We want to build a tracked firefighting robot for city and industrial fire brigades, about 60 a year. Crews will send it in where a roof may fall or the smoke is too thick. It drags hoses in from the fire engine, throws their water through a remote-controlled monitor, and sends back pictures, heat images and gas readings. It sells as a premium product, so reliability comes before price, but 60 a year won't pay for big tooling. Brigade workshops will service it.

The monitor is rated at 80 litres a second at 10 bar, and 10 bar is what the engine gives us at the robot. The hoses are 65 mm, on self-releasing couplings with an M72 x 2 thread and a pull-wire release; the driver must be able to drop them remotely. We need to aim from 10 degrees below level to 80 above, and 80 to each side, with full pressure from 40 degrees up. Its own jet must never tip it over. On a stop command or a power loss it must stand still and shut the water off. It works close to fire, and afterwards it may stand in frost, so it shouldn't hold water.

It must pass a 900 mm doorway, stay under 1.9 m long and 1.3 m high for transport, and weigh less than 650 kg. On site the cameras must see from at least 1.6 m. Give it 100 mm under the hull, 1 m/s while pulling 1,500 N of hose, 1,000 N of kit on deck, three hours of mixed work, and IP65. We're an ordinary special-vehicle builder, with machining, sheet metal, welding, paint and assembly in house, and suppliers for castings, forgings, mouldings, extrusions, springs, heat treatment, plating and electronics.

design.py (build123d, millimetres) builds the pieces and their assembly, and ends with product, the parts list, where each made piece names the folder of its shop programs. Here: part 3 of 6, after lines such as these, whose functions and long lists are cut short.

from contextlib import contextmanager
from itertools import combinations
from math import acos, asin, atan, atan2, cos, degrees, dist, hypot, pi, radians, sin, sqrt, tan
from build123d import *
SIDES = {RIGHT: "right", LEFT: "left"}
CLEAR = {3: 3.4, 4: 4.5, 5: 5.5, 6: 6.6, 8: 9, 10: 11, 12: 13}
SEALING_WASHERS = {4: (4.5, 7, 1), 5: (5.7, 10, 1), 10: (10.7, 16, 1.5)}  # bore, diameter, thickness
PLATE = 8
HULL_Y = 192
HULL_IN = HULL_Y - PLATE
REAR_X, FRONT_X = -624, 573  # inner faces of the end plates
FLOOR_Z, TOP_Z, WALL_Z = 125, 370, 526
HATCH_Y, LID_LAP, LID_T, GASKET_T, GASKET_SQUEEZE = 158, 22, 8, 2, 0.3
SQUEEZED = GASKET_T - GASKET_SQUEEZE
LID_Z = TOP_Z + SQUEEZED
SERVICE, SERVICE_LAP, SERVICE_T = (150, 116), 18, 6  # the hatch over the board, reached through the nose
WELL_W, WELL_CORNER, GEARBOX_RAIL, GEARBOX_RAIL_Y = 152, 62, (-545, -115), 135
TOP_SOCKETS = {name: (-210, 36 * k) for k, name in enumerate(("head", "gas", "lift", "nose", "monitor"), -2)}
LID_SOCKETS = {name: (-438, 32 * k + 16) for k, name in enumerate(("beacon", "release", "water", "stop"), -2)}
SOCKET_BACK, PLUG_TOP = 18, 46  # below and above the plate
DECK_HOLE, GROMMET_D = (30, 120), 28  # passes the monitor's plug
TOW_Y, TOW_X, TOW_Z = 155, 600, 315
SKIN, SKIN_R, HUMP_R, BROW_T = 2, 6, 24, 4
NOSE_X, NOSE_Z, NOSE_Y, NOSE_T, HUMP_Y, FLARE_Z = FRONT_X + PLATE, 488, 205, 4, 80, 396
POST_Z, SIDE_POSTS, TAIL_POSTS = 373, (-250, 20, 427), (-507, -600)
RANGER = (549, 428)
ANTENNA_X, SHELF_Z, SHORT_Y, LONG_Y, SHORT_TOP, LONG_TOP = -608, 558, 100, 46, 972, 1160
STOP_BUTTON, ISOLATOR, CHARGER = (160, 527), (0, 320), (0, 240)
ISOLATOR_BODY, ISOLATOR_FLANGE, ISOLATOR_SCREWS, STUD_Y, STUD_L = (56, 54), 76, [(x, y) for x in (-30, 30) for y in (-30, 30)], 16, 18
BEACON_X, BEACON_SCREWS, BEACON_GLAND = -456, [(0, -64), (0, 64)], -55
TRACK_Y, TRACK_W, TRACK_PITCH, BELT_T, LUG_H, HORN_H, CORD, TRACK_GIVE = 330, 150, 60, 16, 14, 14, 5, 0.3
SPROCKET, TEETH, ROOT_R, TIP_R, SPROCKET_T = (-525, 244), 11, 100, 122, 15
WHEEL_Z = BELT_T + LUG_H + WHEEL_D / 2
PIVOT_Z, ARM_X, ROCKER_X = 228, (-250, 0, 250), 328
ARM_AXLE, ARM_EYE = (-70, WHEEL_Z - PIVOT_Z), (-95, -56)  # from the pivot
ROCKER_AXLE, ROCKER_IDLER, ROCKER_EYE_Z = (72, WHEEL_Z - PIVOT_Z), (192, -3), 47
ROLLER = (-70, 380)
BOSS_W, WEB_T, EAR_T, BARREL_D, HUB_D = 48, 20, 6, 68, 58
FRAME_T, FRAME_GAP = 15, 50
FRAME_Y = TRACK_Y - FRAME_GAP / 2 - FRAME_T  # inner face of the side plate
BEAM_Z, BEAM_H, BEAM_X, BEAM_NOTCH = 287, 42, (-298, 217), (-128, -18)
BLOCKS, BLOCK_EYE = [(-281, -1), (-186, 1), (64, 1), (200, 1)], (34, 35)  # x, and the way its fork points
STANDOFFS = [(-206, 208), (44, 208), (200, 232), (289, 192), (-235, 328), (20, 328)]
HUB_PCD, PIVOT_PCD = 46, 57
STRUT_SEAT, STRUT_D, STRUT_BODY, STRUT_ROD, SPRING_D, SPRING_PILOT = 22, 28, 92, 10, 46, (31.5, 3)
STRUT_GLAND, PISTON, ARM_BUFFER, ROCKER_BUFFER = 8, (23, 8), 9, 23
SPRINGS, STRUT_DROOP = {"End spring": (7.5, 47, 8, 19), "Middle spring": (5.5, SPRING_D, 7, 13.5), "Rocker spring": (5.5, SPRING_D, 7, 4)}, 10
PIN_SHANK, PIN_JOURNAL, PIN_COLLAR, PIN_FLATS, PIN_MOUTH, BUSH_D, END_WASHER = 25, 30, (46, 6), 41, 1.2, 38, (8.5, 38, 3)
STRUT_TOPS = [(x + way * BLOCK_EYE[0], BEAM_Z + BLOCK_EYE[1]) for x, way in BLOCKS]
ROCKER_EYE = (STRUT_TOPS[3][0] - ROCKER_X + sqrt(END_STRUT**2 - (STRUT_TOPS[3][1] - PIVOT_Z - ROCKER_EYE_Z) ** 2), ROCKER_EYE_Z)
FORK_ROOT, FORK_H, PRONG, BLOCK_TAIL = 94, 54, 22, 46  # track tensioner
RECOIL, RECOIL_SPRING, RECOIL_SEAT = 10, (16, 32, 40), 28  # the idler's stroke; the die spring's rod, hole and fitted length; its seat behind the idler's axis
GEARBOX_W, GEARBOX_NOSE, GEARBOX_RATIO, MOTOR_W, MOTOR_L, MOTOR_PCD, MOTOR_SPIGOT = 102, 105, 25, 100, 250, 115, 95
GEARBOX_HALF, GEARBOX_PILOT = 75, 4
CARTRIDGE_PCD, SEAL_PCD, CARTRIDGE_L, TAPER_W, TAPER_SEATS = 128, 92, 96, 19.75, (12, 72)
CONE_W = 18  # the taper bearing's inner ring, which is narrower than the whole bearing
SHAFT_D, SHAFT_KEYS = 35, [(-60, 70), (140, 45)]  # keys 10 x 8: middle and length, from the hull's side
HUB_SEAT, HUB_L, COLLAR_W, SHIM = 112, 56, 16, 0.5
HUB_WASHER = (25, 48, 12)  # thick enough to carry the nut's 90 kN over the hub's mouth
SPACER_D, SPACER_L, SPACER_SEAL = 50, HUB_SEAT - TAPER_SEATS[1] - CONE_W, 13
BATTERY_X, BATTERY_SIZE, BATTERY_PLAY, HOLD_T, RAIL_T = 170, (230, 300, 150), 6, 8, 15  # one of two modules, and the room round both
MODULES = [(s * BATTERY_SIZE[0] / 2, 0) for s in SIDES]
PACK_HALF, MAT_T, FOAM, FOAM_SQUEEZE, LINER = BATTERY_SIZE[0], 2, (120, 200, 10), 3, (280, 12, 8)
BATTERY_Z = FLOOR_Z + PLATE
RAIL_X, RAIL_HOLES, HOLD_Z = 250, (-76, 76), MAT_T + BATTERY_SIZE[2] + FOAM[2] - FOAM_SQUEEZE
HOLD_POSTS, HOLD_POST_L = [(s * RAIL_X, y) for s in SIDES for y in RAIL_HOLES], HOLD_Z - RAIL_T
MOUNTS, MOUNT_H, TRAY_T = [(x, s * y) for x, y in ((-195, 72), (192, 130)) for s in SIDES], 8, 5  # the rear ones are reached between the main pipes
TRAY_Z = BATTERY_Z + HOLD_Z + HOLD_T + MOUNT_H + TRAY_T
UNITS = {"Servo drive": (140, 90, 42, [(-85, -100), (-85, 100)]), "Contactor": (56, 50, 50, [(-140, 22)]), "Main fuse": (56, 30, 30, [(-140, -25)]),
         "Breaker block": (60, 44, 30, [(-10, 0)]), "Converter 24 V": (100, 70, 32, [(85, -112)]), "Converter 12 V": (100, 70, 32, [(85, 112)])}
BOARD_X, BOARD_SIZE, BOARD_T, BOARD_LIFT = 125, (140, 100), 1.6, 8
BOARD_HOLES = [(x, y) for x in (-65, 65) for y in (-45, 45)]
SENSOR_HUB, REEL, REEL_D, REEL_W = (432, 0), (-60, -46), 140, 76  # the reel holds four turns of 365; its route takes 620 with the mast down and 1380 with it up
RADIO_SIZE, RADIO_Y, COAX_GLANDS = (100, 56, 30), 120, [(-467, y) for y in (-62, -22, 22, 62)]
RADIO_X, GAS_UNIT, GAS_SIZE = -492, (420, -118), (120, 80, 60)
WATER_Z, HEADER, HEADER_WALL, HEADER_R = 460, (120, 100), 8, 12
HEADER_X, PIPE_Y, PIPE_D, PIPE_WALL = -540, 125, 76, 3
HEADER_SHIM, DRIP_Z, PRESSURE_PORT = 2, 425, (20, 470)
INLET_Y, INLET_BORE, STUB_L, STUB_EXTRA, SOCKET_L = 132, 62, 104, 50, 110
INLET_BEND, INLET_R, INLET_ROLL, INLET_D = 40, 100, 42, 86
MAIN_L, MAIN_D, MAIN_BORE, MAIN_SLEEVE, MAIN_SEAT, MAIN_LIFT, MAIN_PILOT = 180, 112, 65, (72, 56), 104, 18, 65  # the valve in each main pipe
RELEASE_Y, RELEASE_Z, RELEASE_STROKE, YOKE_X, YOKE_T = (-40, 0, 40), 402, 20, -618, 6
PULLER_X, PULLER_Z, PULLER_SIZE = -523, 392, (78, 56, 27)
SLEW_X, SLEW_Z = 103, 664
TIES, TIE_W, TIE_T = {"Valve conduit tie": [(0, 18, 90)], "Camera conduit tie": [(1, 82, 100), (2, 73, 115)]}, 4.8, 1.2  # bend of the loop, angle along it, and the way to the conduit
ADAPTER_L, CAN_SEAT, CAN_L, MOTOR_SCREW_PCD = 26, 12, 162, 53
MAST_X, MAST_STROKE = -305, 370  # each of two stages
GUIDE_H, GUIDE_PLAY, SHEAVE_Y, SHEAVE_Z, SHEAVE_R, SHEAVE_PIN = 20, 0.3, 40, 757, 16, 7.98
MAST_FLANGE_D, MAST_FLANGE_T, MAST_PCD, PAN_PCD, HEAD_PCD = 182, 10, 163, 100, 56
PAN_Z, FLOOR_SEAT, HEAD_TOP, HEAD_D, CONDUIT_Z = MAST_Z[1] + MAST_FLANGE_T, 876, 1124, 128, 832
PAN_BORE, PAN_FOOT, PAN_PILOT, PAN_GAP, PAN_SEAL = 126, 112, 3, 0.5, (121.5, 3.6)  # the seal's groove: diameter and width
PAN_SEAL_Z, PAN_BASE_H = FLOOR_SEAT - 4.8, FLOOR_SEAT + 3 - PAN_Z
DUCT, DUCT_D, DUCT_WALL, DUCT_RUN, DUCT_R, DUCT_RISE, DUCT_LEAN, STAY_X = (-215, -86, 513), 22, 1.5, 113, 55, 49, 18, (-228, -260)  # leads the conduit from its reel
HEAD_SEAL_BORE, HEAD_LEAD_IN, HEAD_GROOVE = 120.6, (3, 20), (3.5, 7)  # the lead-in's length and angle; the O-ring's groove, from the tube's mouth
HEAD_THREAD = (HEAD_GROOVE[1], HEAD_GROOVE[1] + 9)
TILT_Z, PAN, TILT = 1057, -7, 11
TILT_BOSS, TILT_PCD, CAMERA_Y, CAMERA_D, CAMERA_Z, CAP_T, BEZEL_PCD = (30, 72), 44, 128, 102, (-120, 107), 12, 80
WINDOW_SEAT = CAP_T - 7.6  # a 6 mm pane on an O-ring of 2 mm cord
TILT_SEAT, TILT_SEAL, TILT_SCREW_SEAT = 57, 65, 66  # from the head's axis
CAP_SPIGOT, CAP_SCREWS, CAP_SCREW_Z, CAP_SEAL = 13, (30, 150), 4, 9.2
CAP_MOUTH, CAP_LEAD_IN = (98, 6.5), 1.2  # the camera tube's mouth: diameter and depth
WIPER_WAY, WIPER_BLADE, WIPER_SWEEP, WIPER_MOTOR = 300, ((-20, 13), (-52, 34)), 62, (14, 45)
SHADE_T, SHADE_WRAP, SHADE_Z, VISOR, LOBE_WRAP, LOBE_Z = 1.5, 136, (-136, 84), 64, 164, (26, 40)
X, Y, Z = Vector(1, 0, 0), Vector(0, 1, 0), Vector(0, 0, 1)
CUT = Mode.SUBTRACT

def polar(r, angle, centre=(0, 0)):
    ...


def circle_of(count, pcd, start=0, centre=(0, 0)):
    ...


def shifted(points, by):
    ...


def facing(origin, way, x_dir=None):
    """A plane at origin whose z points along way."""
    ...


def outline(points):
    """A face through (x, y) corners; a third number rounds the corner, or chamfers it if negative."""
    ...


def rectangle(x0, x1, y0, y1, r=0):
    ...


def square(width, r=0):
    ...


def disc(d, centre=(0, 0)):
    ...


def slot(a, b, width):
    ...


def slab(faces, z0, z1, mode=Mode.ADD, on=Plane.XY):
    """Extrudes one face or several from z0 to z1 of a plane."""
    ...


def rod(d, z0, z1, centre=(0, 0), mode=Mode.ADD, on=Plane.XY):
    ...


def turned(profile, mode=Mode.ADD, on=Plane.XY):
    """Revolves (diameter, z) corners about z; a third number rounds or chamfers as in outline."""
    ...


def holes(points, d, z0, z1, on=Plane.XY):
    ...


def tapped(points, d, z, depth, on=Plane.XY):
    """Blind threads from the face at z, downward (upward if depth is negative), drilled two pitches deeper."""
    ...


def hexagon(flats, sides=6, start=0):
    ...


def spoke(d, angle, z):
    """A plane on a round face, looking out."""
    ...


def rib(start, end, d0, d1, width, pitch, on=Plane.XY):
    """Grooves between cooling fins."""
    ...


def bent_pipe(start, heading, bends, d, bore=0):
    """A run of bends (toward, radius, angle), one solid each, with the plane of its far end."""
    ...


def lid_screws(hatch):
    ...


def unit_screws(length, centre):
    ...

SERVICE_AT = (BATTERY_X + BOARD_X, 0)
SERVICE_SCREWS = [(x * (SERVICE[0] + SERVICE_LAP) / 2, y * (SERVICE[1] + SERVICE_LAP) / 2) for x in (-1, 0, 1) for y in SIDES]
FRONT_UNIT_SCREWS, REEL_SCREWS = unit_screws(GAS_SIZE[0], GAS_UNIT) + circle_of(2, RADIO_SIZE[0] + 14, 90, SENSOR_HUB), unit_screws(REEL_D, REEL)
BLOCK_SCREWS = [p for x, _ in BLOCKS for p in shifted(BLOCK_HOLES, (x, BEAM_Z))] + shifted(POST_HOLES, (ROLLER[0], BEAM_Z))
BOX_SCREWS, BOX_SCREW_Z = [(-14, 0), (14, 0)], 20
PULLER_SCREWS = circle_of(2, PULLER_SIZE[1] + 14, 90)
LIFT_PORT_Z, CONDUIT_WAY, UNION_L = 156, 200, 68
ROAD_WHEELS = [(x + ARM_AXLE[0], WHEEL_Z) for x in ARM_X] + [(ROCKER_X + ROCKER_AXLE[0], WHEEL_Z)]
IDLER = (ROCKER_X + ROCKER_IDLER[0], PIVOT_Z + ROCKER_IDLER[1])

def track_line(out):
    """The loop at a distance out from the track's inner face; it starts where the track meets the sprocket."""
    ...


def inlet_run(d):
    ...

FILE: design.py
def make_duct_stay():
    with BuildPart() as part:
        wall = -HULL_IN - DUCT[1]
        slab(outline([(wall, -7), (-24, -7, 6), (-16, -16, 6), (16, -16, 15), (16, 16, 15), (-16, 16, 6), (-24, 7, 6), (wall, 7)]), -6, 6)
        holes([(0, 0)], DUCT_D + 0.25, -6, 6)
        tapped([(0, 0)], 6, 0, 12, facing((wall, 0, 0), -X))
    return part.part


def make_mast_flange():
    """One ring, turned in one chucking, centres the pan actuator inside it and the pan sleeve outside"""
    with BuildPart() as part:
        t, top, inside, outside = MAST_FLANGE_T, MAST_FLANGE_T + PAN_PILOT, PAN_FOOT + 0.08, PAN_BORE - 0.08
        turned([(0, 0), (MAST_FLANGE_D, 0, -0.5), (MAST_FLANGE_D, t, -0.5), (outside, t), (outside, top, -0.5), (inside, top, -0.5), (inside, t), (0, t)])
        holes(circle_of(6, MAST_PCD, 30), 6, 0, MAST_FLANGE_T)
        holes(circle_of(4, PAN_PCD, 45), 5, 0, MAST_FLANGE_T)
    return part.part


def make_pan_flange(stock=0):
    with BuildPart() as part:
        rod(MAST_FLANGE_D - 2, 0, PLATE)
        holes([(0, 0)], PAN_BORE - 2 * stock, 0, PLATE)
        holes(circle_of(6, MAST_PCD, 30), CLEAR[6], 0, PLATE)
    return part.part


CONDUIT_PORT = spoke(142, CONDUIT_WAY, CONDUIT_Z)


def make_pan_sleeve(stock=0):
    """Bored in line with its flange once they are welded."""
    with BuildPart() as part:
        bore = PAN_BORE - 2 * stock
        turned([(bore, PAN_Z + PLATE), (142, PAN_Z + PLATE), (142, PAN_Z + PAN_BASE_H, -1), (bore, PAN_Z + PAN_BASE_H, -1 - stock)])
        holes([(0, 0)], 20, -12, 0, CONDUIT_PORT)
    return part.part


def make_head_floor():
    with BuildPart() as part:
        z, d, (groove, width) = FLOOR_SEAT, PAN_BORE - 2 * PAN_GAP, PAN_SEAL
        turned([(72.05, z - 8, -0.5), (d, z - 8, -1), (d, PAN_SEAL_Z), (groove, PAN_SEAL_Z), (groove, PAN_SEAL_Z + width), (d, PAN_SEAL_Z + width), (d, z + 4), (148, z + 4, -1), (148, z + 8), (146, z + 8), (146, z + 10),
                (148, z + 10), (148, z + 14, -1), (117.9, z + 14), (117.9, z + 18, -1), (20, z + 18, -1), (20, z), (72.05, z)])
        holes(circle_of(6, HEAD_PCD), CLEAR[5], z, z + 18)
    return part.part


def make_head_tube():
    """Its mouth has a lead-in to ISO 3601-2, wider than the cap's greased O-ring; the polisher rounds its edges."""
    with BuildPart() as part:
        bore, (lead, angle), (start, end) = HEAD_SEAL_BORE, HEAD_LEAD_IN, (HEAD_TOP - z for z in HEAD_THREAD)
        turned([(118, FLOOR_SEAT + 14), (HEAD_D, FLOOR_SEAT + 14), (HEAD_D, HEAD_TOP, -0.5), (bore + 2 * lead * tan(radians(angle)), HEAD_TOP), (bore, HEAD_TOP - lead), (bore, start), (120, start), (120, end),
                (bore, end), (bore, end - 4), (118, end - 4)])
        holes([(0, TILT_Z)], 56.2, -HEAD_D, HEAD_D, Plane.XZ)
    return part.part


def make_head_cap():
    with BuildPart() as part:
        (upper, lower), end = HEAD_GROOVE, HEAD_THREAD[1]
        turned([(106, -end), (120, -end, -1.3), (120, -lower), (116.8, -lower), (116.8, -upper), (120, -upper), (120, 0), (132, 0, -0.5), (132, 30, 4), (0, 30), (0, 23), (106, 23)])
    return part.part


def make_tilt_boss(driven, stock=0):
    """Holds a bearing 6804 behind a lip seal; both bosses are bored in line once they are welded in."""
    with BuildPart() as part:
        (a, b), bore = TILT_BOSS, 32 - 2 * stock
        turned([(27, a), (56, a, -0.5), (56, b, -1), (bore, b, -0.5 - stock), (bore, TILT_SEAT), (27, TILT_SEAT)])
        if driven:
            holes(circle_of(4, TILT_PCD, 45), CLEAR[4], a, b)
            holes(circle_of(4, TILT_PCD, 45), 8, TILT_SCREW_SEAT, b)
    return part.part


TILT_HALF, TILT_GRIP, TILT_KEY, TILT_SLOT = 96, 88, -16, (8, 22)


def make_tilt_shaft():
    with BuildPart() as part:
        turned([(10, -TILT_HALF), (20, -TILT_HALF, -0.7), (20, TILT_HALF, -0.7), (10, TILT_HALF)])
        slab([rectangle(-10, 10, s * TILT_GRIP - 5, s * TILT_GRIP + 5) for s in SIDES], 9, 11, CUT, Plane.YZ)
        slab(slot((0, TILT_KEY - 7.5), (0, TILT_KEY + 7.5), 5), 7, 11, CUT, Plane.YZ)
        slab(slot((0, TILT_SLOT[0]), (0, TILT_SLOT[1]), 8), 0, 11, CUT, Plane.YZ)  # lets the cameras' cables in
    return part.part


def make_camera_saddle(stock=0):
    """Its nose runs in the lip seal and bears on the inner ring, so that its bore and set screw lie inside the sealed head."""
    with BuildPart() as part:
        bore, nose, z = 20.02 - 2 * stock, TILT_SEAT + 7, TILT_BOSS[1] + 1
        turned([(bore, nose, -0.5 - stock), (23, nose), (24, TILT_SEAL), (24, z), (36, z, -0.5), (36, TILT_HALF, -0.5), (bore, TILT_HALF)])
        holes([(0, TILT_GRIP)], 6, 0, 20, Plane.YZ)
    return part.part


def make_camera_tube():
    """Each cap is held and clocked by two screws from below; the upper holes serve when the tube stands on the other side.
    Its mouths are wider than the caps' O-rings, which pass the screw holes untouched and meet their lead-in behind them"""
    with BuildPart() as part:
        (a, b), (wide, deep) = CAMERA_Z, CAP_MOUTH
        mouth = [(CAMERA_D, 0), (wide, 0), (wide, deep), (97, deep + CAP_LEAD_IN), (97, CAP_SPIGOT + 1), (95.4, CAP_SPIGOT + 1)]
        turned([(d, b - z) for d, z in mouth] + [(d, a + z) for d, z in reversed(mouth)])
        holes([(0, 0)], 36.2, 0, CAMERA_D, Plane.YZ)
        for plane in [spoke(CAMERA_D, s * angle, z) for s in SIDES for angle in CAP_SCREWS for z in (a + CAP_SCREW_Z, b - CAP_SCREW_Z)]:
            holes([(0, 0)], CLEAR[3], -4, 0, plane)
    return part.part


def camera_cap(inside, under):
    """A cap that plugs into the tube on an O-ring; z points out of the tube, and under is the way of y that looks down."""
    collar, deep = CAP_MOUTH[0] - 0.1, CAP_MOUTH[1] - 0.1
    turned([(96.9, -CAP_SPIGOT, -0.7), (96.9, -CAP_SEAL - 1.2), (94, -CAP_SEAL - 1.2), (94, 1.2 - CAP_SEAL), (96.9, 1.2 - CAP_SEAL), (96.9, -deep), (collar, -deep), (collar, 0), (CAMERA_D - 0.6, 0, -0.5),
            (CAMERA_D - 0.6, CAP_T, -1.5), *inside])
    for angle in CAP_SCREWS:
        tapped([(0, 0)], 3, 0, 7, spoke(collar, under * angle, -CAP_SCREW_Z))


def make_rear_cap():
    with BuildPart() as part:
        camera_cap([(0, CAP_T), (0, 5), (76, 5), (76, -CAP_SPIGOT)], 1)
        holes(BOX_SCREWS, CLEAR[4], 5, CAP_T)
    return part.part


WIPER_AT = polar(BEZEL_PCD / 2, WIPER_WAY)

def make_front_cap(wiper=False):
    """The wiper's spindle takes the place of the last of the bezel's screws."""
    with BuildPart() as part:
        camera_cap([(62, CAP_T, -0.5), (62, WINDOW_SEAT), (52, WINDOW_SEAT), (52, 0), (66, 0), (66, -CAP_SPIGOT)], -1)
        tapped(circle_of(6, BEZEL_PCD)[:5 if wiper else 6], 3, CAP_T, 7)
        if wiper:
            holes([WIPER_AT], 5, -CAP_SPIGOT, CAP_T)
            holes([WIPER_AT], 6, -CAP_SPIGOT, 0)
    return part.part


def make_bezel(grille):
    with BuildPart() as part:
        rod(96, 0, 3)
        holes(circle_of(6, BEZEL_PCD), CLEAR[3], 0, 3)
        bars = [rectangle(x - 1.5, x + 1.5, -30, 30) for x in (-13, 0, 13)] + [rectangle(-30, 30, y - 1.5, y + 1.5) for y in (-9, 9)]
        slab(list(disc(52).cut(*bars).faces()) if grille else disc(52), 0, 3, CUT)
    return part.part


def shade_face():
    """The shade's inner face: its front is cut to a visor, and runs down in a lobe on each side."""
    r = CAMERA_D / 2
    edge, (low, high) = polar(r, 90 - LOBE_WRAP / 2), (polar(r, 90 - wrap / 2)[1] for wrap in (LOBE_WRAP, SHADE_WRAP))
    sheet = Face.revolve(Edge.make_line((*edge, SHADE_Z[0]), (*edge, SHADE_Z[1] + 2 * VISOR)), LOBE_WRAP, Axis.Z)
    visor = Plane((0, 0, SHADE_Z[1]), z_dir=(0, -VISOR, r))
    waist = Plane.YZ.offset(-CAMERA_D) * outline([(0, SHADE_Z[0] - 1), (high, SHADE_Z[0] - 1), (high, LOBE_Z[0]), (low, LOBE_Z[1]), (0, LOBE_Z[1])])
    return sheet.split(visor, Keep.BOTTOM).face().cut(Solid.extrude(waist, X * 2 * CAMERA_D)).face()


def make_sunshade():
    with BuildPart() as part:
        add(Solid.thicken(shade_face(), SHADE_T, Y))
    return part.part


# Standard parts

def make_cap_screw(d, length):
    head = {3: 5.5, 4: 7, 5: 8.5, 6: 10, 8: 13, 10: 16, 12: 18}[d]
    with BuildPart() as part:
        turned([(0, -length), (d, -length, -min(0.12 * d, 0.6)), (d, 0), (head, 0), (head, d, -d / 10), (0, d)])
        slab(hexagon(0.78 * d), 0.45 * d, d, CUT)
    return part.part


def make_button_screw(d, length):
    head = {3: 5.7, 4: 7.6, 5: 9.5, 6: 10.5, 8: 14, 10: 17.5}[d]
    with BuildPart() as part:
        turned([(0, -length), (d, -length, -min(0.12 * d, 0.6)), (d, 0), (head, 0), (head, 0.08 * d), (0.9 * head, 0.25 * d), (0.78 * d, 0.55 * d), (0, 0.55 * d)])
        slab(hexagon(0.6 * d), 0.2 * d, d, CUT)
    return part.part


def make_hex_screw(d, length, flats, head):
    with BuildPart() as part:
        rod(d, -length, 0)
        slab(hexagon(flats), 0, head)
    return part.part


def make_set_screw(d, length):
    with BuildPart() as part:
        turned([(0, -length), (d, -length, -0.6), (d, 0), (0, 0)])
        slab(hexagon(d / 2), -0.4 * length, 0, CUT)
    return part.part


def make_grommet():
    with BuildPart() as part:
        turned([(8, -SKIN - 2), (GROMMET_D + 4, -SKIN - 2, -1), (GROMMET_D + 4, -SKIN), (GROMMET_D, -SKIN), (GROMMET_D, 0), (GROMMET_D + 6, 0), (GROMMET_D + 6, 3, 2), (8, 3)])
    return part.part


def make_nut(d, flats, height, collar=0):
    with BuildPart() as part:
        slab(hexagon(flats), 0, height)
        if collar:
            rod(flats - 1.2, height, height + collar)
        holes([(0, 0)], d, 0, height + collar)
    return part.part


def make_ring(bore, d, height):
    """A washer, seal, gasket, spacer or one ring of a bearing."""
    with BuildPart() as part:
        turned([(bore, 0), (d, 0), (d, height), (bore, height)])
    return part.part


def make_lip_seal(shaft, d, height):
    """Its lip is drawn as it is made, 0.3 under the shaft."""
    with BuildPart() as part:
        turned([(shaft + 1, 0), (d, 0), (d, height), (shaft + 1, height), (shaft - 0.3, height / 2)])
    return part.part


def make_pan_seal():
    """Its outer lip is drawn as it is made, 0.7 over the bore. It presses with 0.15 N a mm and, greased, drags about 1.2 N m."""
    with BuildPart() as part:
        groove, width = PAN_SEAL[0], PAN_SEAL[1] - 0.2
        turned([(groove, 0), (PAN_BORE - 1.4, 0), (PAN_BORE + 0.7, width - 0.4), (PAN_BORE - 1, width), (groove + 2, 1), (groove + 1.6, width), (groove, width)])
    return part.part


def make_cable_tie(pipe, cable):
    """Round a pipe and a cable that lies on its +x side."""
    with BuildPart() as part:
        def loop(out):
            big, small, apart = pipe / 2 + out, cable / 2 + out, (pipe + cable) / 2
            a = degrees(acos((big - small) / apart))
            return Wire([Edge.make_three_point_arc(*(polar(big, b) for b in (a, 180, -a))), Edge.make_line(polar(big, -a), polar(small, -a, (apart, 0))),
                         Edge.make_three_point_arc(*(polar(small, b, (apart, 0)) for b in (-a, 0, a))), Edge.make_line(polar(small, a, (apart, 0)), polar(big, a))])

        slab(Face(loop(0.05 + TIE_T), [loop(0.05)]), -TIE_W / 2, TIE_W / 2)
        slab(rectangle(pipe / 2 + cable + 0.6, pipe / 2 + cable + 6, -3, 3, 1), -3.5, 3.5)
    return part.part


def make_circlip():
    with BuildPart() as part:
        turned([(96.5, 0), (107, 0), (107, 3), (96.5, 3)])
        slab(rectangle(0, 60, -4, 4), 0, 3, CUT)
    return part.part


def make_pin(d, z0, z1):
    with BuildPart() as part:
        turned([(0, z0), (d, z0, -0.6), (d, z1, -0.6), (0, z1)])
    return part.part


def make_o_ring(bore, cord):
    with BuildPart() as part:
        Torus((bore + cord) / 2, cord / 2)
    return part.part


def make_key(width, height, length):
    with BuildPart() as part:
        slab(slot(((width - length) / 2, 0), ((length - width) / 2, 0), width), 0, height)
    return part.part


def make_gland(d, bore, length=None):
    with BuildPart() as part:
        length = length or d + 4
        turned([(bore, -7), (d, -7, -0.6), (d, 0), (d + 2, 0), (d + 2, length, -2), (bore, length)])
        slab(Face(hexagon(d + 4).outer_wire(), [Wire.make_circle(d / 2)]), 0, 0.55 * d)
    return part.part


def make_fitting(profile, hexagon_at=None):
    """A round bought unit, from its outside (diameter, z) steps; hexagon_at gives its flats, and from where to where they run."""
    with BuildPart() as part:
        turned([(0, profile[0][1]), *profile, (0, profile[-1][1])])
        if hexagon_at:
            slab(hexagon(hexagon_at[0]), *hexagon_at[1:])
    return part.part


def make_cable_plug():
    """Drawn from the plate that its socket stands in."""
    with BuildPart() as part:
        turned([(18, 6), (24, 6, -1), (24, 22, -1), (20, 22), (20, PLUG_TOP - 8), (14, PLUG_TOP), (0, PLUG_TOP), (0, 16), (18, 16)])
    return part.part


def make_sheath_stop():
    with BuildPart() as part:
        rod(6, -PLATE, 0)
        slab(hexagon(10), 0, 5)
        rod(8, 5, 22)
        holes([(0, 0)], 2.5, -PLATE, 22)
        holes([(0, 0)], 4.2, 12, 22)
    return part.part


def make_antenna(top):
    """Screws down on a type N socket, 5/8-24."""
    with BuildPart() as part:
        height = top - SHELF_Z
        turned([(15.9, 3), (21, 3), (21, 110), (24, 110), (24, 135), (19, 135), (19, height - 24), (23, height - 24), (23, height, 2), (0, height), (0, 14), (15.9, 14)])
    return part.part


# Bought units

GEARBOX_MIDDLE = -PLATE - MOTOR_W / 2 - 2
MOTOR_FACE = facing((GEARBOX_NOSE, 0, GEARBOX_MIDDLE), -X)
INPUT_SCREW = facing((0, 0, 24), Y)  # from the motor's face


def make_gearbox_case():
    with BuildPart() as part:
        slab(outline([(x * GEARBOX_HALF, y * GEARBOX_HALF, -25) for x, y in ((-1, -1), (1, -1), (1, 1), (-1, 1))]), -PLATE - GEARBOX_W, -PLATE)
        slab(square(MOTOR_W, 6), 0, 35, on=MOTOR_FACE)
        holes([(0, 0)], 57, -PLATE - GEARBOX_W, -PLATE)
        holes([(0, 0)], 100.05, -PLATE - GEARBOX_PILOT - 1, -PLATE)
        turned([(0, 0), (MOTOR_SPIGOT, 0), (MOTOR_SPIGOT, 4), (34.4, 4), (34.4, GEARBOX_NOSE), (0, GEARBOX_NOSE)], CUT, MOTOR_FACE)
        holes(circle_of(6, CARTRIDGE_PCD), 10, -PLATE, -PLATE - 17)
        holes(circle_of(4, MOTOR_PCD, 45), 8, 0, 17, MOTOR_FACE)
        holes([(0, 0)], 8, 0, MOTOR_W, Plane(MOTOR_FACE.location * INPUT_SCREW.location))
    return part.part


def make_hollow_shaft(bore, d, z0, z1, key, key_depth, set_screw=None):
    with BuildPart() as part:
        turned([(bore, z0), (d, z0), (d, z1), (bore, z1)])
        slab(rectangle(0, bore / 2 + key_depth, -key / 2, key / 2), z0, z1, CUT)
        if set_screw:
            holes([(0, 0)], 6, 0, d, set_screw)
    return part.part


COLLAR_SCREW = facing((0, 0, COLLAR_W / 2), X)


def make_collar():
    with BuildPart() as part:
        turned([(SHAFT_D, 0), (56, 0, -1), (56, COLLAR_W, -1), (SHAFT_D, COLLAR_W)])
        holes([(0, 0)], 8, 0, 30, COLLAR_SCREW)
    return part.part


def make_motor_case():
    with BuildPart() as part:
        half = MOTOR_W / 2
        slab(square(MOTOR_W, 6), -12, 0)
        slab(outline([(x, y, -30) for x, y in ((-half, -half), (half, -half), (half, half), (-half, half))]), 40 - MOTOR_L, -12)
        turned([(0, -MOTOR_L), (84, -MOTOR_L, 5), (84, 40 - MOTOR_L), (0, 40 - MOTOR_L)])
        rod(MOTOR_SPIGOT, 0, 3)
        holes([(0, 0)], 19.4, -60, 3)
        holes(circle_of(4, MOTOR_PCD, 45), CLEAR[8], -12, 0)
    return part.part


def make_motor_rotor():
    with BuildPart() as part:
        turned([(0, -59.5), (18.98, -59.5), (18.98, 42, -1), (0, 42)])
        slab(slot((0, 14), (0, 34), 6), 6, 12, on=Plane.YZ)
    return part.part


def make_battery():
    with BuildPart() as part:
        length, width, height = BATTERY_SIZE
        slab(rectangle(-length / 2, length / 2, -width / 2, width / 2, 8), 0, height)
        slab([slot((-45, s * (width / 2 - 26)), (45, s * (width / 2 - 26)), 24) for s in SIDES], height - 8, height, CUT)  # for its folding handles
    return part.part


def make_unit(length, width, height):
    with BuildPart() as part:
        slab(rectangle(-length / 2 - 14, length / 2 + 14, -width / 2, width / 2, 3), 0, 3)
        slab(rectangle(-length / 2, length / 2, -width / 2, width / 2, 3), 3, height)
        holes(unit_screws(length, (0, 0)), CLEAR[4], 0, 3)
    return part.part


def make_cable_reel():
    with BuildPart() as part:
        r, half = REEL_D / 2, REEL_W / 2
        slab(rectangle(-r - 14, r + 14, -half, half, 3), 0, 3)
        slab(outline([(-r, 3), (r, 3), (r, REEL_D + 3, r - 1), (-r, REEL_D + 3, 3)]), -half, half, on=Plane.XZ)
        holes(unit_screws(REEL_D, (0, 0)), CLEAR[4], 0, 3)
    return part.part


def make_mount():
    with BuildPart() as part:
        rod(20, 0, MOUNT_H)
        rod(6, -6, MOUNT_H + TRAY_T + 8)
    return part.part


def make_nose_unit(window, body, depth, pcd):
    """Looks through the nose plate from behind it."""
    with BuildPart() as part:
        slab(rectangle(-body[0] / 2, body[0] / 2, -body[1] / 2, body[1] / 2, 5), -depth, 0)
        slab(window, 0, NOSE_T + 3)
        holes(circle_of(2, pcd), 4, -10, 0)
    return part.part


def make_pane(face, t):
    with BuildPart() as part:
        slab(face, 0, t)
    return part.part


def make_release_case():
    """Stands on the rear lid, with its rod toward -x."""
    with BuildPart() as part:
        length, width, height = PULLER_SIZE
        slab(rectangle(-10, 10, -width / 2 - 14, width / 2 + 14, 3), 0, 3)
        slab(rectangle(-length / 2, length / 2, -width / 2, width / 2, 3), 0, height)
        holes(PULLER_SCREWS, CLEAR[4], 0, 3)
        holes([(0, PULLER_Z - LID_Z - LID_T)], 10.2, -length / 2, length / 2 - 20, Plane.YZ)
    return part.part


MAIN_DRAIN = spoke(MAIN_D + 4, 180, 107)  # the face of the boss under its belly


def make_main_valve():
    """The water flows along z, through the sleeve and round the seat's disc; the pilot stands on +x. Its piston, spring and pilot ways are left out"""
    with BuildPart() as part:
        (sleeve, length), bore = MAIN_SLEEVE, PIPE_D - 2 * PIPE_WALL
        chamber, back = MAIN_SEAT - MAIN_LIFT, MAIN_SEAT - MAIN_LIFT - length
        turned([(bore, 0), (PIPE_D, 0), (PIPE_D, 24), (MAIN_D, 24, -2), (MAIN_D, 136, -2), (PIPE_D, 136), (PIPE_D, MAIN_L), (bore, MAIN_L), (bore, 128), (MAIN_D - 12, 128), (MAIN_D - 12, chamber),
                (sleeve + 0.1, chamber), (sleeve + 0.1, back), (MAIN_BORE, back), (MAIN_BORE, 20)])
        rod(sleeve + 2, MAIN_SEAT, MAIN_SEAT + 6)
        slab([rectangle(0, MAIN_D / 2 - 4, -3, 3).rotate(Axis.Z, angle) for angle in (0, 120, 240)], MAIN_SEAT, MAIN_SEAT + 12)
        pilot = spoke(MAIN_D, 0, MAIN_PILOT)
        slab(square(36, 3), -6, 26, on=pilot)
        turned([(0, 26), (30, 26), (30, 58, 2), (0, 58)], on=pilot)
        rod(28, -7, 0, on=MAIN_DRAIN)
        holes([(0, 0)], 16, -10, 0, MAIN_DRAIN)
    return part.part


def make_isolator():
    """Looks out along z from its gasket; the body and its two M8 studs, with their nuts, stand inside the hull."""
    with BuildPart() as part:
        d, depth = ISOLATOR_BODY
        slab(square(ISOLATOR_FLANGE, 6), 0, 5)
        turned([(0, -depth), (d, -depth, -1), (d, 22, 3), (0, 22)])
        slab(slot((0, -18), (0, 18), 14), 22, 40)
        for s in SIDES:
            rod(8, -depth - STUD_L, -depth, (s * STUD_Y, 0))
            slab(hexagon(13), -depth - 10, -depth, on=Plane((s * STUD_Y, 0, 0)))
        holes(ISOLATOR_SCREWS, CLEAR[5], 0, 5)
    return part.part


COUPLING_STUD = 53


def make_hose_coupling():
    with BuildPart() as part:
        turned([(72, 0), (120, 0, -2), (120, 84, 6), (86, 84), (86, 104), (80, 104), (80, 108), (86, 108), (86, 118, -2), (INLET_BORE, 118), (INLET_BORE, 28 + SQUEEZED), (72, 28 + SQUEEZED)])
        rod(10, -14, 0, (COUPLING_STUD, 0))
    return part.part


def make_shackle_bow():
    with BuildPart() as part:
        add(bent_pipe((0, -44, 14), -Y, [(-Z, 14, 180)], 11)[0])
        for s in SIDES:
            rod(11, 8, 44, (0, s * 14), on=Plane.XZ)
            rod(26, s * 8, s * 20)
        holes([(0, 0)], 12, -20, 0)
        holes([(0, 0)], 12.4, 0, 20)
    return part.part


BEACON_PORT = spoke(124, BEACON_GLAND, 20)


def make_beacon_base():
    with BuildPart() as part:
        turned([(0, 0), (104, 0), (104, 32), (114, 34), (114, 72, 3), (0, 72)])
        slab([disc(5, p) for p in circle_of(20, 113, 9)], 38, 68)
        slab(slot(*BEACON_SCREWS, 22), 0, 7)
        turned([(0, 0), (34, 0), (34, 72), (42, 72), (42, 92, 2), (0, 92)], on=facing((0, 0, 23), -X))
        rod(26, -20, 0, on=BEACON_PORT)
        holes(BEACON_SCREWS, CLEAR[5], 0, 7)
    return part.part


def make_beacon_cage():
    with BuildPart() as part:
        for z in (28, 58):
            with Locations((0, 0, z)):
                Torus(46, 1.6)
        for way in (X, Y):
            for s in SIDES:
                rod(4, 0, 66, tuple(way * 46 * s)[:2])
                add(bent_pipe(way * 46 * s + Z * 66, Z, [(way * -s, 22, 90)], 4)[0])
                rod(4, 5, 24, on=facing(Z * 88, way * s))
        rod(16, 85, 91)
    return part.part


def make_gearmotor_case():
    with BuildPart() as part:
        turned([(10.4, -2), (21.9, -2), (21.9, 0), (62, 0), (62, 5), (44, 5), (44, 134, 2), (0, 134), (0, 20), (10.4, 20)])
        holes(circle_of(4, MOTOR_SCREW_PCD), CLEAR[4], 0, 5)
    return part.part


def make_gearmotor_shaft():
    with BuildPart() as part:
        rod(10, 4.5 - ADAPTER_L, 19.5)
        slab(disc(10) & rectangle(-6, 6, -1.98, 1.98), -1.5 - ADAPTER_L, 0)
    return part.part


def make_valve_body():
    with BuildPart() as part:
        turned([(0, -12), (20, -12), (20, 0), (26, 0), (26, 22), (32, 22), (32, 82), (0, 82)])
        slab(hexagon(27), 2, 14)
        bonnet, lugs = facing((0, 0, 48), X), circle_of(4, 48, 45)
        turned([(0, 0), (36, 0), (46, 22), (46, 33), (34, 33), (34, 40), (0, 40)], on=bonnet)
        slab([disc(11, p) for p in lugs], 12, 33, on=bonnet)
        slab([disc(7, p) for p in lugs], 33, 37, on=bonnet)  # the bonnet's screw heads
        turned([(44.6, 25), (62, 25), (62, 25.8), (44.6, 25.8)], CUT, bonnet)  # and its seam
        turned([(0, -12), (12, -12), (12, 68), (20, 68), (20, 82), (0, 82)], CUT)
    return part.part


def make_actuator_case():
    with BuildPart() as part:
        slab(square(52, 6), 0, 26)
        turned([(0, 26), (46, 26), (46, 117, 4), (0, 117)])
        rib(32, 96, 42, 46, 2.5, 5)
        slab([disc(5.5, p) for p in circle_of(4, 30, 45)], 117, 119)  # the end cap's screw heads
        holes([(0, 0)], 12.2, 50, 117)
        holes(circle_of(2, 34, 90), 5, 0, 12)
    return part.part


def make_push_rod(d, length, thread):
    with BuildPart() as part:
        rod(d, -length, 0)
        holes([(0, 0)], thread, -2.5 * thread, 0)
    return part.part


def make_nozzle_camera():
    with BuildPart() as part:
        turned([(0, -40), (22, -40), (22, -5), (60, -5, 2), (60, 23), (59, 23), (59, 24), (60, 24), (60, 48), (68, 48, 1), (68, 65, 1), (56, 65), (56, 61), (0, 61)])
        slab(hexagon(27), -38, -20)
    return part.part


def make_lift_case():
    with BuildPart() as part:
        rod(50, 0, 535)
        holes([(0, 0)], 25.2, 90, 535)
        holes([(0, 0)], 12, 0, 22)
    return part.part


def make_sheave():
    with BuildPart() as part:
        turned([(8, -5.3), (14, -5.3), (14, -4), (2 * SHEAVE_R + 4, -4), (2 * SHEAVE_R + 4, -2.5), (2 * SHEAVE_R - 2.2, -1.1), (2 * SHEAVE_R - 2.2, 1.1), (2 * SHEAVE_R + 4, 2.5), (2 * SHEAVE_R + 4, 4), (14, 4),
                (14, 5.3), (8, 5.3)])
    return part.part


def make_pan_case():
    with BuildPart() as part:
        turned([(0, 0), (PAN_FOOT, 0, -0.5), (PAN_FOOT, 8), (84, 8), (84, 71.5), (40.4, 71.5), (40.4, 30), (0, 30)])
        holes(circle_of(4, PAN_PCD, 45), CLEAR[5], 0, 8)
    return part.part


def make_pan_output():
    with BuildPart() as part:
        top = FLOOR_SEAT - PAN_Z
        turned([(0, 30.5), (40, 30.5), (40, 72), (72, 72), (72, top, -0.5), (0, top)])
        holes(circle_of(6, HEAD_PCD), 5, 72, top)
    return part.part


def make_tilt_case():
    """z runs outward along the tilt shaft, y up."""
    with BuildPart() as part:
        face = TILT_BOSS[0]
        slab(rectangle(-28, 28, -48, 28, 8), face - 28, face)
        rod(28, 40, 135, (0, face - 14), on=Plane.XZ)
        holes([(0, 0)], 30.4, 0, face)
        holes(circle_of(4, TILT_PCD, 45), 4, face - 11, face)
    return part.part


def make_camera_module():
    with BuildPart() as part:
        back = CAMERA_Z[0] - 5
        slab(square(44, 4), back, 55)
        rod(40, 55, CAMERA_Z[1] - 2)
        holes(BOX_SCREWS, 4, back, back + 12)
    return part.part


def make_wiper_case():
    """Screwed into the cap from inside; z = 0 is the cap's inner face."""
    with BuildPart() as part:
        d, length = WIPER_MOTOR
        turned([(0, -length), (d, -length, -0.5), (d, 0), (6, 0), (6, 10), (3.1, 10), (3.1, -12), (0, -12)])
    return part.part


def make_wiper():
    """The arm, from the bezel's face; its hub is driven on to the knurled spindle."""
    with BuildPart() as part:
        rod(11, 0.5, 10)
        slab(slot((0, 0), WIPER_BLADE[1], 8), 6, 9)
        holes([(0, 0)], 2.96, 0, 10)
    return part.part


def make_wiper_blade():
    with BuildPart() as part:
        slab(slot(*WIPER_BLADE, 2), -0.3, 6)
    return part.part


# The assembly, step by step: where each copy stands, the body that it moves with, and the way it comes

places, bodies, order = {}, {"frame": []}, []
joins, joints, stops, loops, couples, springs, drives, bends, limbs = [], [], [], [], [], [], [], [], []
benches = [order]


def located(frame):
    return frame.location if isinstance(frame, Plane) else frame


def point(frame, x=0, y=0, z=0):
    return [round(v, 3) for v in (located(frame) * Pos(x, y, z)).position]


def way_of(frame, way=Z):
    return [round(v, 5) for v in (located(frame) * Pos(way)).position - located(frame).position]


def over(frame, points, z=0, down=False):
    """Places on a frame's plane at height z; down turns them over."""
    return [located(frame) * Pos(x, y, z) * Rot(180 * down, 0, 0) for x, y in points]


def place(piece, frames, body="frame"):
    names = []
    for frame in frames if isinstance(frames, list) else [frames]:
        places.setdefault(piece, []).append(located(frame))
        names.append(f"{piece}-{len(places[piece])}")
    bodies.setdefault(body, []).extend(names)
    return names


def step(names, way=None, travel=80, **how):
    if benches[-1] and way is not None:
        how = {"from": list(way), "travel": travel, **how}
    benches[-1].append({"put": names, **how})


def put(piece, frames, body="frame", way=None, travel=80, **how):
    """Places copies and fits them in one step; they come along their own z unless a way is given."""
    names = place(piece, frames, body)
    step(names, None if "path" in how or "in_place" in how else way or way_of(places[piece][-1]), travel, **how)
    return names if isinstance(frames, list) else names[0]


def screws(kind, frames, body="frame", sunk=3):
    return put(kind, frames, body, travel=int(kind.rpartition("x")[2]) + sunk)


def sealed_screws(kind, frames, body="frame", sunk=3):
    """Screws through a wet wall, each on a bonded sealing washer."""
    d = int(kind.rpartition("M")[2].partition("x")[0])
    put(f"Sealing washer M{d}", frames, body, travel=sunk)
    screws(kind, [frame * Pos(0, 0, SEALING_WASHERS[d][2]) for frame in frames], body, sunk)


def put_unit(parts, way, travel=80):
    """The parts (piece, frame, body) of one bought unit."""
    names = [place(*part)[0] for part in parts]
    step(names, way, travel)
    return names


def put_bearing(name, frame, inner, outer, way=None, travel=60):
    return put_unit([(f"{name} inner ring", frame, inner), (f"{name} outer ring", frame, outer)], way or way_of(frame), travel)


@contextmanager
def aside(name, way=None, travel=150, **how):
    """Builds a group on the bench, then fits it as one."""
    benches.append([])
    yield
    steps = benches.pop()
    benches[-1].append({"group": name, "steps": steps})
    step(["@" + name], way, travel, **how)


def join(kind, first, *others):
    joins.extend([first, other, kind] for other in others)


def hinge(name, on, at, axis, moves=None, **more):
    joints.append({"name": name, "type": "hinge", "on": on, "moves": moves or name, "at": list(at), "axis": list(axis), **more})


def slide(name, on, at, axis, travel, **more):
    joints.append({"name": name, "type": "slide", "on": on, "moves": name, "at": list(at), "axis": list(axis), "range": list(travel), **more})


def upright(x, y, z):
    """For pieces drawn in side view."""
    return Plane((x, y, z), x_dir=X, z_dir=-Y).location


def outward(side, x, y, z):
    return facing((x, side * y, z), Y * side).location


def across(x):
    """For pieces drawn in end view; their z points forward."""
    return facing((x, 0, 0), X).location


ORIGIN, OVER = Pos(), Rot(180, 0, 0)
MAST = Pos(MAST_X, 0, 0)


def weld_hull():
    floor = put("Hull floor", ORIGIN)
    well = put("Mast well", MAST * Pos(0, 0, FLOOR_Z + PLATE), travel=20)
    join("weld", floor, well, *put("Battery rail", [Pos(BATTERY_X + s * RAIL_X, 0, BATTERY_Z) * Rot(0, 0, 90 - 90 * s) for s in SIDES], travel=20),
         *put("Battery stop", over(Pos(BATTERY_X, 0, BATTERY_Z), [(0, s * (BATTERY_SIZE[1] / 2 + BATTERY_PLAY + 10)) for s in SIDES]), travel=20),
         *put("Gearbox rail", [upright(0, s * GEARBOX_RAIL_Y, BATTERY_Z) for s in SIDES], way=Z, travel=20))
    walls = [put("Hull side", upright(0, s * (HULL_Y - PLATE / 2), 0), way=Y * s) for s in SIDES]
    front, rear = put("Front plate", across(FRONT_X)), put("Rear plate", across(REAR_X), way=-X)
    top = put("Top frame", Pos(0, 0, TOP_Z), travel=250)
    join("weld", top, well, front, rear)
    join("weld", floor, front, rear)
    join("weld", rear, put("Antenna shelf", Pos(ANTENNA_X, 0, SHELF_Z)))
    lugs = put("Tow lug", [upright(TOW_X, s * TOW_Y, TOW_Z) for s in SIDES], way=X)
    join("weld", front, *lugs)
    for s, wall in zip(SIDES, walls):
        join("weld", wall, floor, front, rear, top, *put("Standoff", [outward(s, x, HULL_Y, z) for x, z in STANDOFFS]),
             *put("Cover post", [outward(s, x, HULL_Y, POST_Z) for x in SIDE_POSTS + TAIL_POSTS]))


def fit_track_drive(side):
    name, frame = SIDES[side], outward(side, SPROCKET[0], HULL_Y, SPROCKET[1])
    track, rotor, motor = f"{name} track", f"{name} rotor", frame * MOTOR_FACE.location
    with aside(f"{name} gearmotor", path=[[440, 0, 0], [0, -side * 40, 0], [0, 0, 450]]):
        _, pinion, sleeve = put_unit([("Gearbox case", frame, "frame"), ("Gearbox input", motor, rotor), ("Gearbox output", frame, track)], X)
        case, shaft = put_unit([("Track motor case", motor, "frame"), ("Track motor rotor", motor, rotor)], X)
        screws("Cap screw M8x25", over(motor, circle_of(4, MOTOR_PCD, 45), -12, down=True))
        screws("Set screw M6x6", motor * INPUT_SCREW.location * Pos(0, 0, 15.49), rotor, 45)
    out, back = Y * side, Y * -side
    with aside(f"{name} cartridge", out, 200):
        cartridge = put("Cartridge", frame)
        put("Cartridge O-ring", frame * Pos(0, 0, 1), in_place="opened")
        with aside(f"{name} shaft", out, 220):
            axle = put("Drive shaft", frame, track)
            for z, inset, way in zip(TAPER_SEATS, (TAPER_W - CONE_W, 0), (back, out)):  # both inner rings bear on the shaft's collar
                cone, cup = put_unit([("Taper bearing inner ring", frame * Pos(0, 0, z + inset), track), ("Taper bearing outer ring", frame * Pos(0, 0, z), "frame")], way, 150)
                join("press", axle, cone)
                join("press", cartridge, cup)
        put("Bearing shim", frame * Pos(0, 0, CARTRIDGE_L), travel=130)
        seat = frame * Pos(0, 0, CARTRIDGE_L + SHIM)
        with aside(f"{name} seal cover", out, 130):
            join("press", put("Seal cover", seat), put("Shaft seal", seat * Pos(0, 0, 6)))
        screws("Cap screw M6x25", over(seat, circle_of(6, SEAL_PCD), 14))
        with aside(f"{name} spacer", out, 130):
            spacer = frame * Pos(0, 0, HUB_SEAT - SPACER_L)
            put("Hub spacer", spacer, track)
            put("Spacer O-ring", spacer * Pos(0, 0, SPACER_SEAL), track, in_place="opened")
        for key, (z, _) in zip(("Gearbox key", "Sprocket key"), SHAFT_KEYS):
            put(key, frame * facing((SHAFT_D / 2 - 5, 0, z), X, Z).location, track, travel=12)
    sealed_screws("Cap screw M10x35", over(frame, circle_of(6, CARTRIDGE_PCD), 14))
    collar = facing(point(frame, z=-PLATE - GEARBOX_W), back, Z).location
    put("Shaft collar", collar, track, path=[list(back * 25), [0, 0, 330]])
    screws("Set screw M8x10", collar * COLLAR_SCREW.location * Pos(0, 0, SHAFT_D / 2 - 0.03 + 10), track, 300)
    with aside(f"{name} sprocket", out):
        hub = put("Sprocket hub", frame * Pos(0, 0, HUB_SEAT), track)
        sprocket = put("Sprocket", upright(SPROCKET[0], side * TRACK_Y, SPROCKET[1]) * Rot(0, 0, track_line(0)[1]), track, back)
        join("weld", hub, sprocket)
    put("Hub washer", frame * Pos(0, 0, HUB_SEAT + HUB_L), track)
    put("Lock nut M24", frame * Pos(0, 0, HUB_SEAT + HUB_L + HUB_WASHER[2]), track)
    hinge(track, "frame", point(frame), Y)
    hinge(rotor, "frame", point(motor), X)
    couples.append({"follows": rotor, "drive": track, "ratio": side * GEARBOX_RATIO, "between": [pinion, sleeve], "unit": True})
    # 5.7 N m rated and 11.5 peak at the motor, through 25 : 1 at 95%
    drives.append({"joint": track, "by": [case, shaft], "rated": 135, "peak": 270, "speed": 720, "brake": True})
    return sprocket


def fit_axle(side, centre, wheel, carrier):
    """A live axle in two bearings."""
    axle = put("Axle", outward(side, centre[0], TRACK_Y, centre[1]), wheel, travel=100)
    for s in SIDES:
        join("press", axle, put_bearing("Wheel bearing", facing((centre[0], side * TRACK_Y + s * (BOSS_W / 2 - 14), centre[1]), Y * s), wheel, carrier)[0])
    hinge(wheel, carrier, (centre[0], side * TRACK_Y, centre[1]), Y)


def fit_discs(side, centre, wheel, piece="Wheel disc"):
    discs = []
    for s in (side, -side):
        frame = facing((centre[0], side * TRACK_Y + s * BOSS_W / 2, centre[1]), Y * s).location
        discs.append(put(piece, frame, wheel, travel=45))
        put("Lock nut M12", frame * Pos(0, 0, 24), wheel, travel=20)
        put("Hub cap", frame * Pos(0, 0, 37), wheel, travel=10)
        screws("Cap screw M4x12", over(frame, circle_of(6, HUB_PCD), 42), wheel)
    return discs


def swing_angle(top, pivot, eye, length):
    """The swing toward bump at which a strut has this length."""
    r, d = hypot(*eye), dist(top, pivot)
    return round(degrees(acos((r * r + d * d - dist(top, shifted([eye], pivot)[0]) ** 2) / (2 * r * d)) - acos((r * r + d * d - length**2) / (2 * r * d))), 2) + 0


def fit_tensioner(side, rocker):
    name, idler = SIDES[side], upright(IDLER[0], side * TRACK_Y, IDLER[1])
    recoil, seat = f"{name} recoil", idler * facing((-RECOIL_SEAT - RECOIL_SPRING[2], 0, 0), X).location
    with aside(f"{name} tension screw", X):
        screw = put("Tension screw", seat, rocker)
        put("Thin nut M12", idler * facing((FORK_ROOT - ROCKER_IDLER[0], 0, 0), X).location, rocker, -X)
    spring = put("Recoil spring", seat, rocker, travel=110)
    with aside(f"{name} idler block", X):
        block = put("Idler block", idler, recoil)
        fit_axle(side, IDLER, f"{name} idler", recoil)
    slide(recoil, rocker, point(idler), X, (-RECOIL, 0))
    stops.append({"joint": recoil, "at": -RECOIL, "between": [block, screw]})
    springs.append({"copy": spring, "from": [rocker, point(seat)], "to": [recoil, point(seat, z=RECOIL_SPRING[2])]})


def fit_station(side, k):
    """An arm with its strut and the strut's block, which slide on over the pivot pin together."""
    name, y, out, rocker = SIDES[side], side * TRACK_Y, Y * side, k == 3
    pivot, eye, top = ((*ARM_X, ROCKER_X)[k], PIVOT_Z), ROCKER_EYE if rocker else ARM_EYE, STRUT_TOPS[k]
    arm, barrel, plunger = f"{name} rocker" if rocker else f"{name} arm {k + 1}", f"{name} strut {k + 1}", f"{name} plunger {k + 1}"
    upper, lower = Vector(top[0], y, top[1]), Vector(pivot[0] + eye[0], y, pivot[1] + eye[1])
    kind, coil, seat = ("Rear", "Middle", "Middle", "Front")[k], ("End", "Middle", "Middle", "Rocker")[k], STRUT_SEAT + SPRING_PILOT[1]
    along, length, shut = (lower - upper).normalized(), (lower - upper).length, STRUT_BODY + seat + (ROCKER_BUFFER if rocker else ARM_BUFFER)
    head, foot = facing(upper, along, Y.cross(along)).location, facing(lower, -along, Y.cross(-along)).location
    frame, pin, spare = upright(pivot[0], y, pivot[1]), outward(side, pivot[0], FRAME_Y + FRAME_T, pivot[1]), 0 if rocker else STRUT_DROOP
    with aside(arm, out):
        lever = put("Rocker" if rocker else "Swing arm", frame, arm)
        join("weld", lever, *[put("Rocker ear" if rocker else "Arm ear", frame * Pos(0, 0, s * (WEB_T + EAR_T) / 2), arm, Y * -s) for s in SIDES])
        eyelet = put("Pivot barrel", outward(side, pivot[0], TRACK_Y, pivot[1]), arm)
        join("weld", lever, eyelet, put("Wheel hub", upright(ROAD_WHEELS[k][0], y, WHEEL_Z), arm))
        join("press", eyelet, put("Pivot bush", pin, arm))
        fit_axle(side, ROAD_WHEELS[k], f"{name} wheel {k + 1}", arm)
        if rocker:
            fit_tensioner(side, arm)
        with aside(barrel, -along, 60):
            guide, stem, buffer = put_unit([(f"{kind} strut barrel", head, barrel), (f"{kind} strut rod", foot, plunger), (f"{kind} strut buffer", foot * Pos(0, 0, seat), plunger)], along)
            spring = put(f"{coil} spring", head * Pos(0, 0, STRUT_SEAT), way=-along, travel=140)
            put("Preload ring", head, barrel, -along, 40)
        screws("Button screw M8x45", facing(lower + out * (WEB_T / 2 + EAR_T), out), arm)
        put("Lock nut M8", facing(lower - out * (WEB_T / 2 + EAR_T), -out), arm, travel=15)
        put("Strut block", Pos(BLOCKS[k][0], y, BEAM_Z) * Rot(0, 0, 90 - 90 * BLOCKS[k][1]) * upright(0, 0, 0), way=X * -BLOCKS[k][1], travel=40)
        screws("Button screw M8x60", outward(side, top[0], TRACK_Y + FRAME_GAP / 2, top[1]))
        put("Lock nut M8", facing((top[0], y - side * FRAME_GAP / 2, top[1]), -out), travel=15)
    put("Pivot washer", pin * Pos(0, 0, FRAME_GAP))
    screws("Button screw M8x20", pin * Pos(0, 0, FRAME_GAP + END_WASHER[2]))
    cap = outward(side, pivot[0], TRACK_Y + BOSS_W / 2, pivot[1])
    put("Pivot cap", cap, arm)
    screws("Cap screw M4x14", over(cap, circle_of(6, PIVOT_PCD), 6), arm)
    droop, bump = (swing_angle(top, pivot, eye, eyes) for eyes in (length + spare, shut))
    hinge(arm, "frame", (pivot[0], y, pivot[1]), -Y if rocker else Y, range=[droop, bump])
    hinge(barrel, "frame", upper, Y)
    slide(plunger, barrel, lower, along, (round(shut - length, 2), spare))
    loops.append({"between": [plunger, arm], "at": list(lower), "axis": list(Y)})
    stops.extend({"joint": arm, "at": at, "between": [meets, guide]} for at, meets in ((droop, stem), (bump, buffer)))
    springs.append({"copy": spring, "from": [barrel, point(head, z=STRUT_SEAT)], "to": [plunger, point(foot, z=STRUT_SEAT)]})

def fit_track_frame(side, sprocket):
    name, y, out = SIDES[side], side * TRACK_Y, Y * side
    wheels = [f"{name} wheel {k}" for k in (1, 2, 3, 4)]
    with aside(f"{name} track frame", out):
        put("Side plate", upright(0, side * (FRAME_Y + FRAME_T / 2), 0))
        for x in (*ARM_X, ROCKER_X):
            put("Pivot pin", outward(side, x, FRAME_Y + FRAME_T, PIVOT_Z))
            behind = facing((x, side * FRAME_Y, PIVOT_Z), -out).location
            put("Washer M24", behind)
            put("Lock nut M24", behind * Pos(0, 0, 4))
        for k in range(len(wheels)):
            fit_station(side, k)
        with aside(f"{name} carrier", out):
            put("Carrier post", upright(ROLLER[0], y, ROLLER[1]))
            fit_axle(side, ROLLER, f"{name} roller", "frame")
        put(f"{name.capitalize()} beam", upright(0, side * (TRACK_Y + (FRAME_GAP + FRAME_T) / 2), 0), way=out)
        screws("Cap screw M6x70", [outward(side, x, TRACK_Y + FRAME_GAP / 2 + FRAME_T - 8, z) for x, z in BLOCK_SCREWS])
        discs = [fit_discs(side, centre, wheel) for centre, wheel in zip(ROAD_WHEELS + [IDLER], wheels + [f"{name} idler"])]
        discs.append(fit_discs(side, ROLLER, f"{name} roller", "Roller disc"))
    screws("Cap screw M12x35", [outward(side, x, FRAME_Y + FRAME_T, z) for x, z in STANDOFFS])
    belt = put("Track", upright(0, y, 0), in_place="wound")
    bends.extend([belt, disc_] for disc_ in discs[4])  # the idler lifts the track when the rocker swings
    stops.append({"joint": f"{name} recoil", "at": 0, "between": [discs[4][0], belt]})
    couples.extend({"follows": wheel, "drive": f"{name} track", "between": [pair[0], sprocket], "belt": belt} for wheel, pair in zip(wheels + [f"{name} idler", f"{name} roller"], discs))


PACK, TRAY, LID = Pos(BATTERY_X, 0, BATTERY_Z), Pos(BATTERY_X, 0, TRAY_Z), Pos(0, 0, LID_Z)
REAR_FACE = facing((REAR_X - PLATE, 0, 0), -X, -Y).location  # x to the right, y up


def on_rear(y, z):
    return REAR_FACE * Pos(-y, z, 0)


def fit_electrics():
    put("Isolator gasket", on_rear(*ISOLATOR))
    put("Isolator", on_rear(*ISOLATOR) * Pos(0, 0, SQUEEZED))
    screws("Cap screw M5x14", over(on_rear(*ISOLATOR), ISOLATOR_SCREWS, SQUEEZED + 5))
    put("Charge socket", on_rear(*CHARGER))
    put("Bulkhead socket", over(Pos(0, 0, TOP_Z), TOP_SOCKETS.values()), travel=25)
    put("Rear gasket", Pos(0, 0, TOP_Z), travel=220)
    with aside("rear lid", Z, 220):
        put("Rear lid", LID)
        for s, radio in zip(SIDES, ("Data radio", "Video radio")):
            put(radio, over(LID, [(RADIO_X, s * RADIO_Y)], down=True))
            screws("Cap screw M4x8", over(LID, unit_screws(RADIO_SIZE[0], (RADIO_X, s * RADIO_Y)), -3, down=True))
        put("Gland M16", over(LID, COAX_GLANDS, LID_T))
        put("Bulkhead socket", over(LID, LID_SOCKETS.values(), LID_T), travel=25)
    screws("Cap screw M6x16", over(LID, lid_screws("rear"), LID_T))
    join("glue", "Hull floor-1", put("Battery mat", PACK, travel=260))
    for piece, way, half in (("Battery rail", X, PACK_HALF), ("Battery stop", Y, BATTERY_SIZE[1] / 2)):
        for k, s in enumerate(SIDES, 1):
            face = facing(way * s * (half + BATTERY_PLAY) + Z * (RAIL_T - LINER[1] / 2), way * -s, Z.cross(way))
            join("glue", f"{piece}-{k}", put("Battery liner", PACK * face.location, way=Z, travel=260))
    put("Battery post", over(PACK, HOLD_POSTS, RAIL_T), travel=15)
    put("Antenna socket", over(ORIGIN, [(ANTENNA_X, s * y) for s in SIDES for y in (SHORT_Y, LONG_Y)], SHELF_Z), travel=25)
    put("Stop button", on_rear(*STOP_BUTTON))


def fit_power():
    """Battery, tray and front lid go in through the nose and under the front header, so that they come out again with waterway, monitor and mast in place."""
    rear, front = over(PACK, MODULES, MAT_T)
    put("Battery", rear, path=[[MODULES[1][0] - MODULES[0][0], 0, 0], [0, 0, 240], [450, 0, 0]])
    put("Battery", front, path=[[0, 0, 240], [450, 0, 0]])
    with aside("battery hold", path=[[0, 0, 100], [700, 0, 0]]):
        join("glue", put("Battery hold", PACK * Pos(0, 0, HOLD_Z)), *put("Battery pad", over(PACK, MODULES, HOLD_Z - FOAM[2]), way=-Z))
    screws("Cap screw M8x20", over(PACK, HOLD_POSTS, HOLD_Z + HOLD_T))
    put("Tray mount", over(TRAY, MOUNTS, -TRAY_T - MOUNT_H))
    with aside("tray", path=[[0, 0, 16], [163, 0, 0], [0, 0, 50], [470, 0, 0]]):
        put("Tray", TRAY)
        for piece, (length, _, _, spots) in UNITS.items():
            put(piece, over(TRAY, spots))
            screws("Cap screw M4x8", over(TRAY, [p for spot in spots for p in unit_screws(length, spot)], 3))
        board = TRAY * Pos(BOARD_X, 0, BOARD_LIFT)
        put("Board spacer", over(board, BOARD_HOLES, -BOARD_LIFT))
        put("Controller board", board)
        screws("Cap screw M3x14", over(board, BOARD_HOLES, BOARD_T))
    put("Lock nut M6", over(TRAY, MOUNTS))
    forward = [[0, 0, 5], [790, 0, 0]]
    put("Front gasket", Pos(0, 0, TOP_Z), path=forward)
    with aside("front lid", path=forward):
        put("Front lid", LID)
        put("Gas sensor", over(LID, [GAS_UNIT], LID_T))
        put("Sensor hub", LID * Pos(*SENSOR_HUB, LID_T) * Rot(0, 0, 90))
        screws("Cap screw M4x8", over(LID, FRONT_UNIT_SCREWS, LID_T + 3))
    screws("Cap screw M6x16", over(LID, lid_screws("front"), LID_T), sunk=140)
    put("Cable reel", over(LID, [REEL], LID_T), path=[[0, 0, 5], [-5, 0, 0], [0, 0, 180]])
    screws("Cap screw M4x8", over(LID, REEL_SCREWS, LID_T + 3))
    service = LID * Pos(*SERVICE_AT, LID_T)
    put("Service gasket", service)
    put("Service lid", service * Pos(0, 0, SQUEEZED))
    screws("Cap screw M6x16", over(service, SERVICE_SCREWS, SQUEEZED + SERVICE_T))
    for s in SIDES:
        put("Side ranger", outward(s, RANGER[0], HULL_Y, RANGER[1]))


def fit_hose_release():
    body, case, yoke = "hose release", Pos(PULLER_X, 0, LID_Z + LID_T), across(YOKE_X) * Pos(0, PULLER_Z, 0)
    with aside(body, path=[[0, 0, 60], [60, 0, 0], [0, 0, 200]]):
        actuator = put_unit([("Release actuator case", case, "frame"), ("Release actuator rod", yoke * Pos(0, 0, YOKE_T) * OVER, body)], Z)
        put("Release yoke", yoke, body, -X)
        screws("Button screw M6x16", yoke * OVER, body)
    screws("Cap screw M4x8", over(case, PULLER_SCREWS, 3))
    put("Sheath stop", [on_rear(y, RELEASE_Z) for y in RELEASE_Y], travel=12)
    slide(body, "frame", point(yoke), X, (0, RELEASE_STROKE))
    drives.append({"joint": body, "by": actuator, "rated": 300, "peak": 400, "speed": 15})


INLETS = [(y, STUB_L + STUB_EXTRA * (y == 0), roll) for y, roll in ((-INLET_Y, -INLET_ROLL), (0, 0), (INLET_Y, INLET_ROLL))]


def inlet_frames(y, length, roll):
    """The frames of an inlet's stub, elbow and neck."""
    stub = facing((HEADER_X - HEADER[0] / 2, y, WATER_Z), -X, (0, sin(radians(roll)), -cos(radians(roll)))).location
    elbow = stub * Pos(0, 0, length - 28 + SOCKET_L)
    end = inlet_run(INLET_D)[1]
    return stub, elbow, elbow * Pos(end.origin) * Rot(0, INLET_BEND, 0)


DUCT_FRAME = facing(DUCT, -X, (0, sin(radians(DUCT_LEAN)), cos(radians(DUCT_LEAN)))).location
TRANSMITTER = facing((SLEW_X - HEADER[0] / 2, *PRESSURE_PORT), -X).location
MAIN_VALVES = {s: facing((HEADER_X + HEADER[0] / 2, s * PIPE_Y, WATER_Z), X, Z).location for s in SIDES}
